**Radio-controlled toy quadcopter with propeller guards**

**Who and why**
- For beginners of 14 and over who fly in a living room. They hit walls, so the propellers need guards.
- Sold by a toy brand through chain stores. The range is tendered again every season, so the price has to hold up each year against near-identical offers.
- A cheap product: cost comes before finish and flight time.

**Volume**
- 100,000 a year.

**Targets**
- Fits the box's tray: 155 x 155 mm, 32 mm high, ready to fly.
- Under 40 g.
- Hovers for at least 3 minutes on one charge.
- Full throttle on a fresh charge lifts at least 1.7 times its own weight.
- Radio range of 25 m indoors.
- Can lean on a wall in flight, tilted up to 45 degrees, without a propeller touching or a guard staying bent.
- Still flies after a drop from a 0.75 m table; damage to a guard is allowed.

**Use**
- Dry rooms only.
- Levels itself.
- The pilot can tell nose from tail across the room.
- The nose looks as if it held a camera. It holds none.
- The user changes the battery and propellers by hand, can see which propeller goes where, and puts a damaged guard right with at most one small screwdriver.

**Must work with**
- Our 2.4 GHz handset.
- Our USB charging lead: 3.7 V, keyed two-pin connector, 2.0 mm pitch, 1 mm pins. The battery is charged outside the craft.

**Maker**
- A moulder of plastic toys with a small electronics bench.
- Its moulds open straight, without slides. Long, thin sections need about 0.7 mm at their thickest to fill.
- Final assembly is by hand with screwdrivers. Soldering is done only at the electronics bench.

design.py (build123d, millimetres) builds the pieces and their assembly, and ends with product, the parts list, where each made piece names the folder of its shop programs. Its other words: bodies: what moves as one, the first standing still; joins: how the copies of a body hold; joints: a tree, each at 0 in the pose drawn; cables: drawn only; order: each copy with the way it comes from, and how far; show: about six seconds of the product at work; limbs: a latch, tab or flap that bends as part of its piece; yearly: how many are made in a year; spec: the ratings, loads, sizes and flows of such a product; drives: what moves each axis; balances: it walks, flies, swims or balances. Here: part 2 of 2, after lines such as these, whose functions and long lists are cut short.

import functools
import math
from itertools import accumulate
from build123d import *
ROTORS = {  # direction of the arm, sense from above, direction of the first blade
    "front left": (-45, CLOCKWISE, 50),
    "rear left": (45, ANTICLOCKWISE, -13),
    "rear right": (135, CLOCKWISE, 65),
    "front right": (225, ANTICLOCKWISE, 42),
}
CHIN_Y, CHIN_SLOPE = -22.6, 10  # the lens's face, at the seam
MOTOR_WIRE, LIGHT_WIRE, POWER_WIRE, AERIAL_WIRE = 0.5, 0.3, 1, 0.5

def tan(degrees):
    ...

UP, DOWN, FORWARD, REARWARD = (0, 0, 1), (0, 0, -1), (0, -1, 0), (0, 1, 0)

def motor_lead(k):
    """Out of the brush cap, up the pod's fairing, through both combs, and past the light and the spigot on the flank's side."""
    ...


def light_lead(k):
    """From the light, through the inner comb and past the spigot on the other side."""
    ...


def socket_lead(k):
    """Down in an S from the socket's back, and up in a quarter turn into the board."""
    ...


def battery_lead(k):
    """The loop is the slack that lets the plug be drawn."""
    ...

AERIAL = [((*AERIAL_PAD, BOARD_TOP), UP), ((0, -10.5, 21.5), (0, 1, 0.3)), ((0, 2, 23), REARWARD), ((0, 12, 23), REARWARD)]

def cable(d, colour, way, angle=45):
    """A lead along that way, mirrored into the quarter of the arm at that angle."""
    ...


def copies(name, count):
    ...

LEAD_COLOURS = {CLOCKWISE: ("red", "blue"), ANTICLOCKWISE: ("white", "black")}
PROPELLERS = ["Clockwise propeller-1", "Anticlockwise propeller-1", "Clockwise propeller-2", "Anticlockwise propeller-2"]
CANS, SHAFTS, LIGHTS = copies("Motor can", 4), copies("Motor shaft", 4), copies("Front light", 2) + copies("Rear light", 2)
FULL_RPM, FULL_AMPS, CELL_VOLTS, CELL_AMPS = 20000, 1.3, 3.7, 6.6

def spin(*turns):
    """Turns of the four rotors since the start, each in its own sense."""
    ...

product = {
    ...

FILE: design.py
    # Rails: VBAT, 3.7 V from the cell (6.6 A steady, 13 A in a burst, cut off at 12 A), through its plug, the socket and
    #   two 1 mm leads to J1, and back through shunt R13; up to 3 A in hover and 5.2 A at full throttle. All four motors
    #   stalled on a full cell, behind 0.12 ohm of source, take 9 A. +3V0, 40 mA, from regulator U4, for U1, U2 and U3.
    # Motors M1 to M4 (1.3 A, 2.6 A stalled): plus from VBAT, minus through Q1 to Q4 (5.7 A), which timers of the
    #   controller U1 pulse; D1 to D4 take the flyback. Two 0.5 mm leads each, through the arm. No brakes or encoders.
    # Sensors, all on the board: gyroscope and accelerometer U2 on I2C, a divider for the cell's voltage (U1 pin 6),
    #   and the shunt for its current (U1 pin 11).
    # Receiver U3, with its wire aerial under the canopy. Lights D5 to D8: VBAT, a resistor, two 0.3 mm leads, U1.
    # The leads are soldered into the board; the socket, shut in by the shells, takes the pull of the plug.
    # Stopping: pulling the plug cuts everything. U1's firmware, which this design doesn't hold, is to
    #   keep the motors off until the paired handset's throttle has gone up and down, so that plugging in starts nothing;
    #   ramp the throttle over 0.2 s, and hold the shunt's current under 6.5 A;
    #   cut all four motors when a blocked rotor keeps the current 0.4 A over what the throttles ask for 0.3 s;
    #   and cut them at zero throttle, on loss of signal and at 3.0 V.
    "cables": [
        *[cable(MOTOR_WIRE, LEAD_COLOURS[sense][k], motor_lead(k), angle) for angle, sense, _ in ROTORS.values() for k in (0, 1)],
        *[cable(LIGHT_WIRE, ("red", "black")[k], light_lead(k), angle) for angle, _, _ in ROTORS.values() for k in (0, 1)],
        *[cable(POWER_WIRE, ("red", "black")[k], way(k)) for way in (socket_lead, battery_lead) for k in (0, 1)],
        cable(AERIAL_WIRE, "grey", AERIAL),
    ],
    "order": [
        {"put": ["Lower shell-1"]},
        {"put": ["Nose lens-1"], "from": [0, -tan(CHIN_SLOPE), 1], "travel": 12},
        {"put": ["Battery pad-1"], "path": [[0, 1, 0], [0, 0, 15]]},
        # The board comes with its harness: socket, lights, motors and aerial were soldered to it, loose, and tested.
        # Each then drops into its seat on its leads, in plain view, and the leads are pushed down the combs' notches
        {"put": ["Control board-1", "Power socket-1"], "from": UP, "travel": 10},
        {"put": copies("Board screw", 2), "from": UP, "travel": 10},
        {"put": LIGHTS, "from": UP, "travel": 5},
        *[{"put": [can, shaft], "from": UP, "travel": 15} for can, shaft in zip(CANS, SHAFTS)],
        # The upper shell is a bare lid; its claws hold it on the motors while the craft is turned over
        {"put": ["Upper shell-1"], "from": UP, "travel": 15},
        {"put": copies("Shell screw", 4), "from": DOWN, "travel": 15},
        {"put": copies("Front guard", 2) + copies("Rear guard", 2), "from": DOWN, "travel": 30},
        {"put": copies("Pod screw", 4), "from": DOWN, "travel": 20},
        {"put": copies("Foot", 4), "from": DOWN, "travel": 5},
        {"put": PROPELLERS, "from": UP, "travel": 10},
        # The cell bends the latch aside by the barbs' ramps, and slides under the ledges until the barbs spring up
        {"put": ["Battery-1"], "from": REARWARD, "travel": 50},
        {"put": ["Battery plug-1"], "from": REARWARD, "travel": 10},
    ],
    "show": [
        {"light": True, "seconds": 0.2},
        {"move": spin(1, 1, 1, 1), "seconds": 1},
        {"move": spin(4, 4, 4, 4), "seconds": 1.3, "steady": True},
        {"move": spin(6, 8, 8, 6), "seconds": 1.3, "steady": True},
        {"move": spin(10, 10, 12, 8), "seconds": 1.3, "steady": True},
        {"move": spin(11, 11, 13, 9), "seconds": 1},
    ],
    "spec": {"grams": 35, "volts": CELL_VOLTS},
}
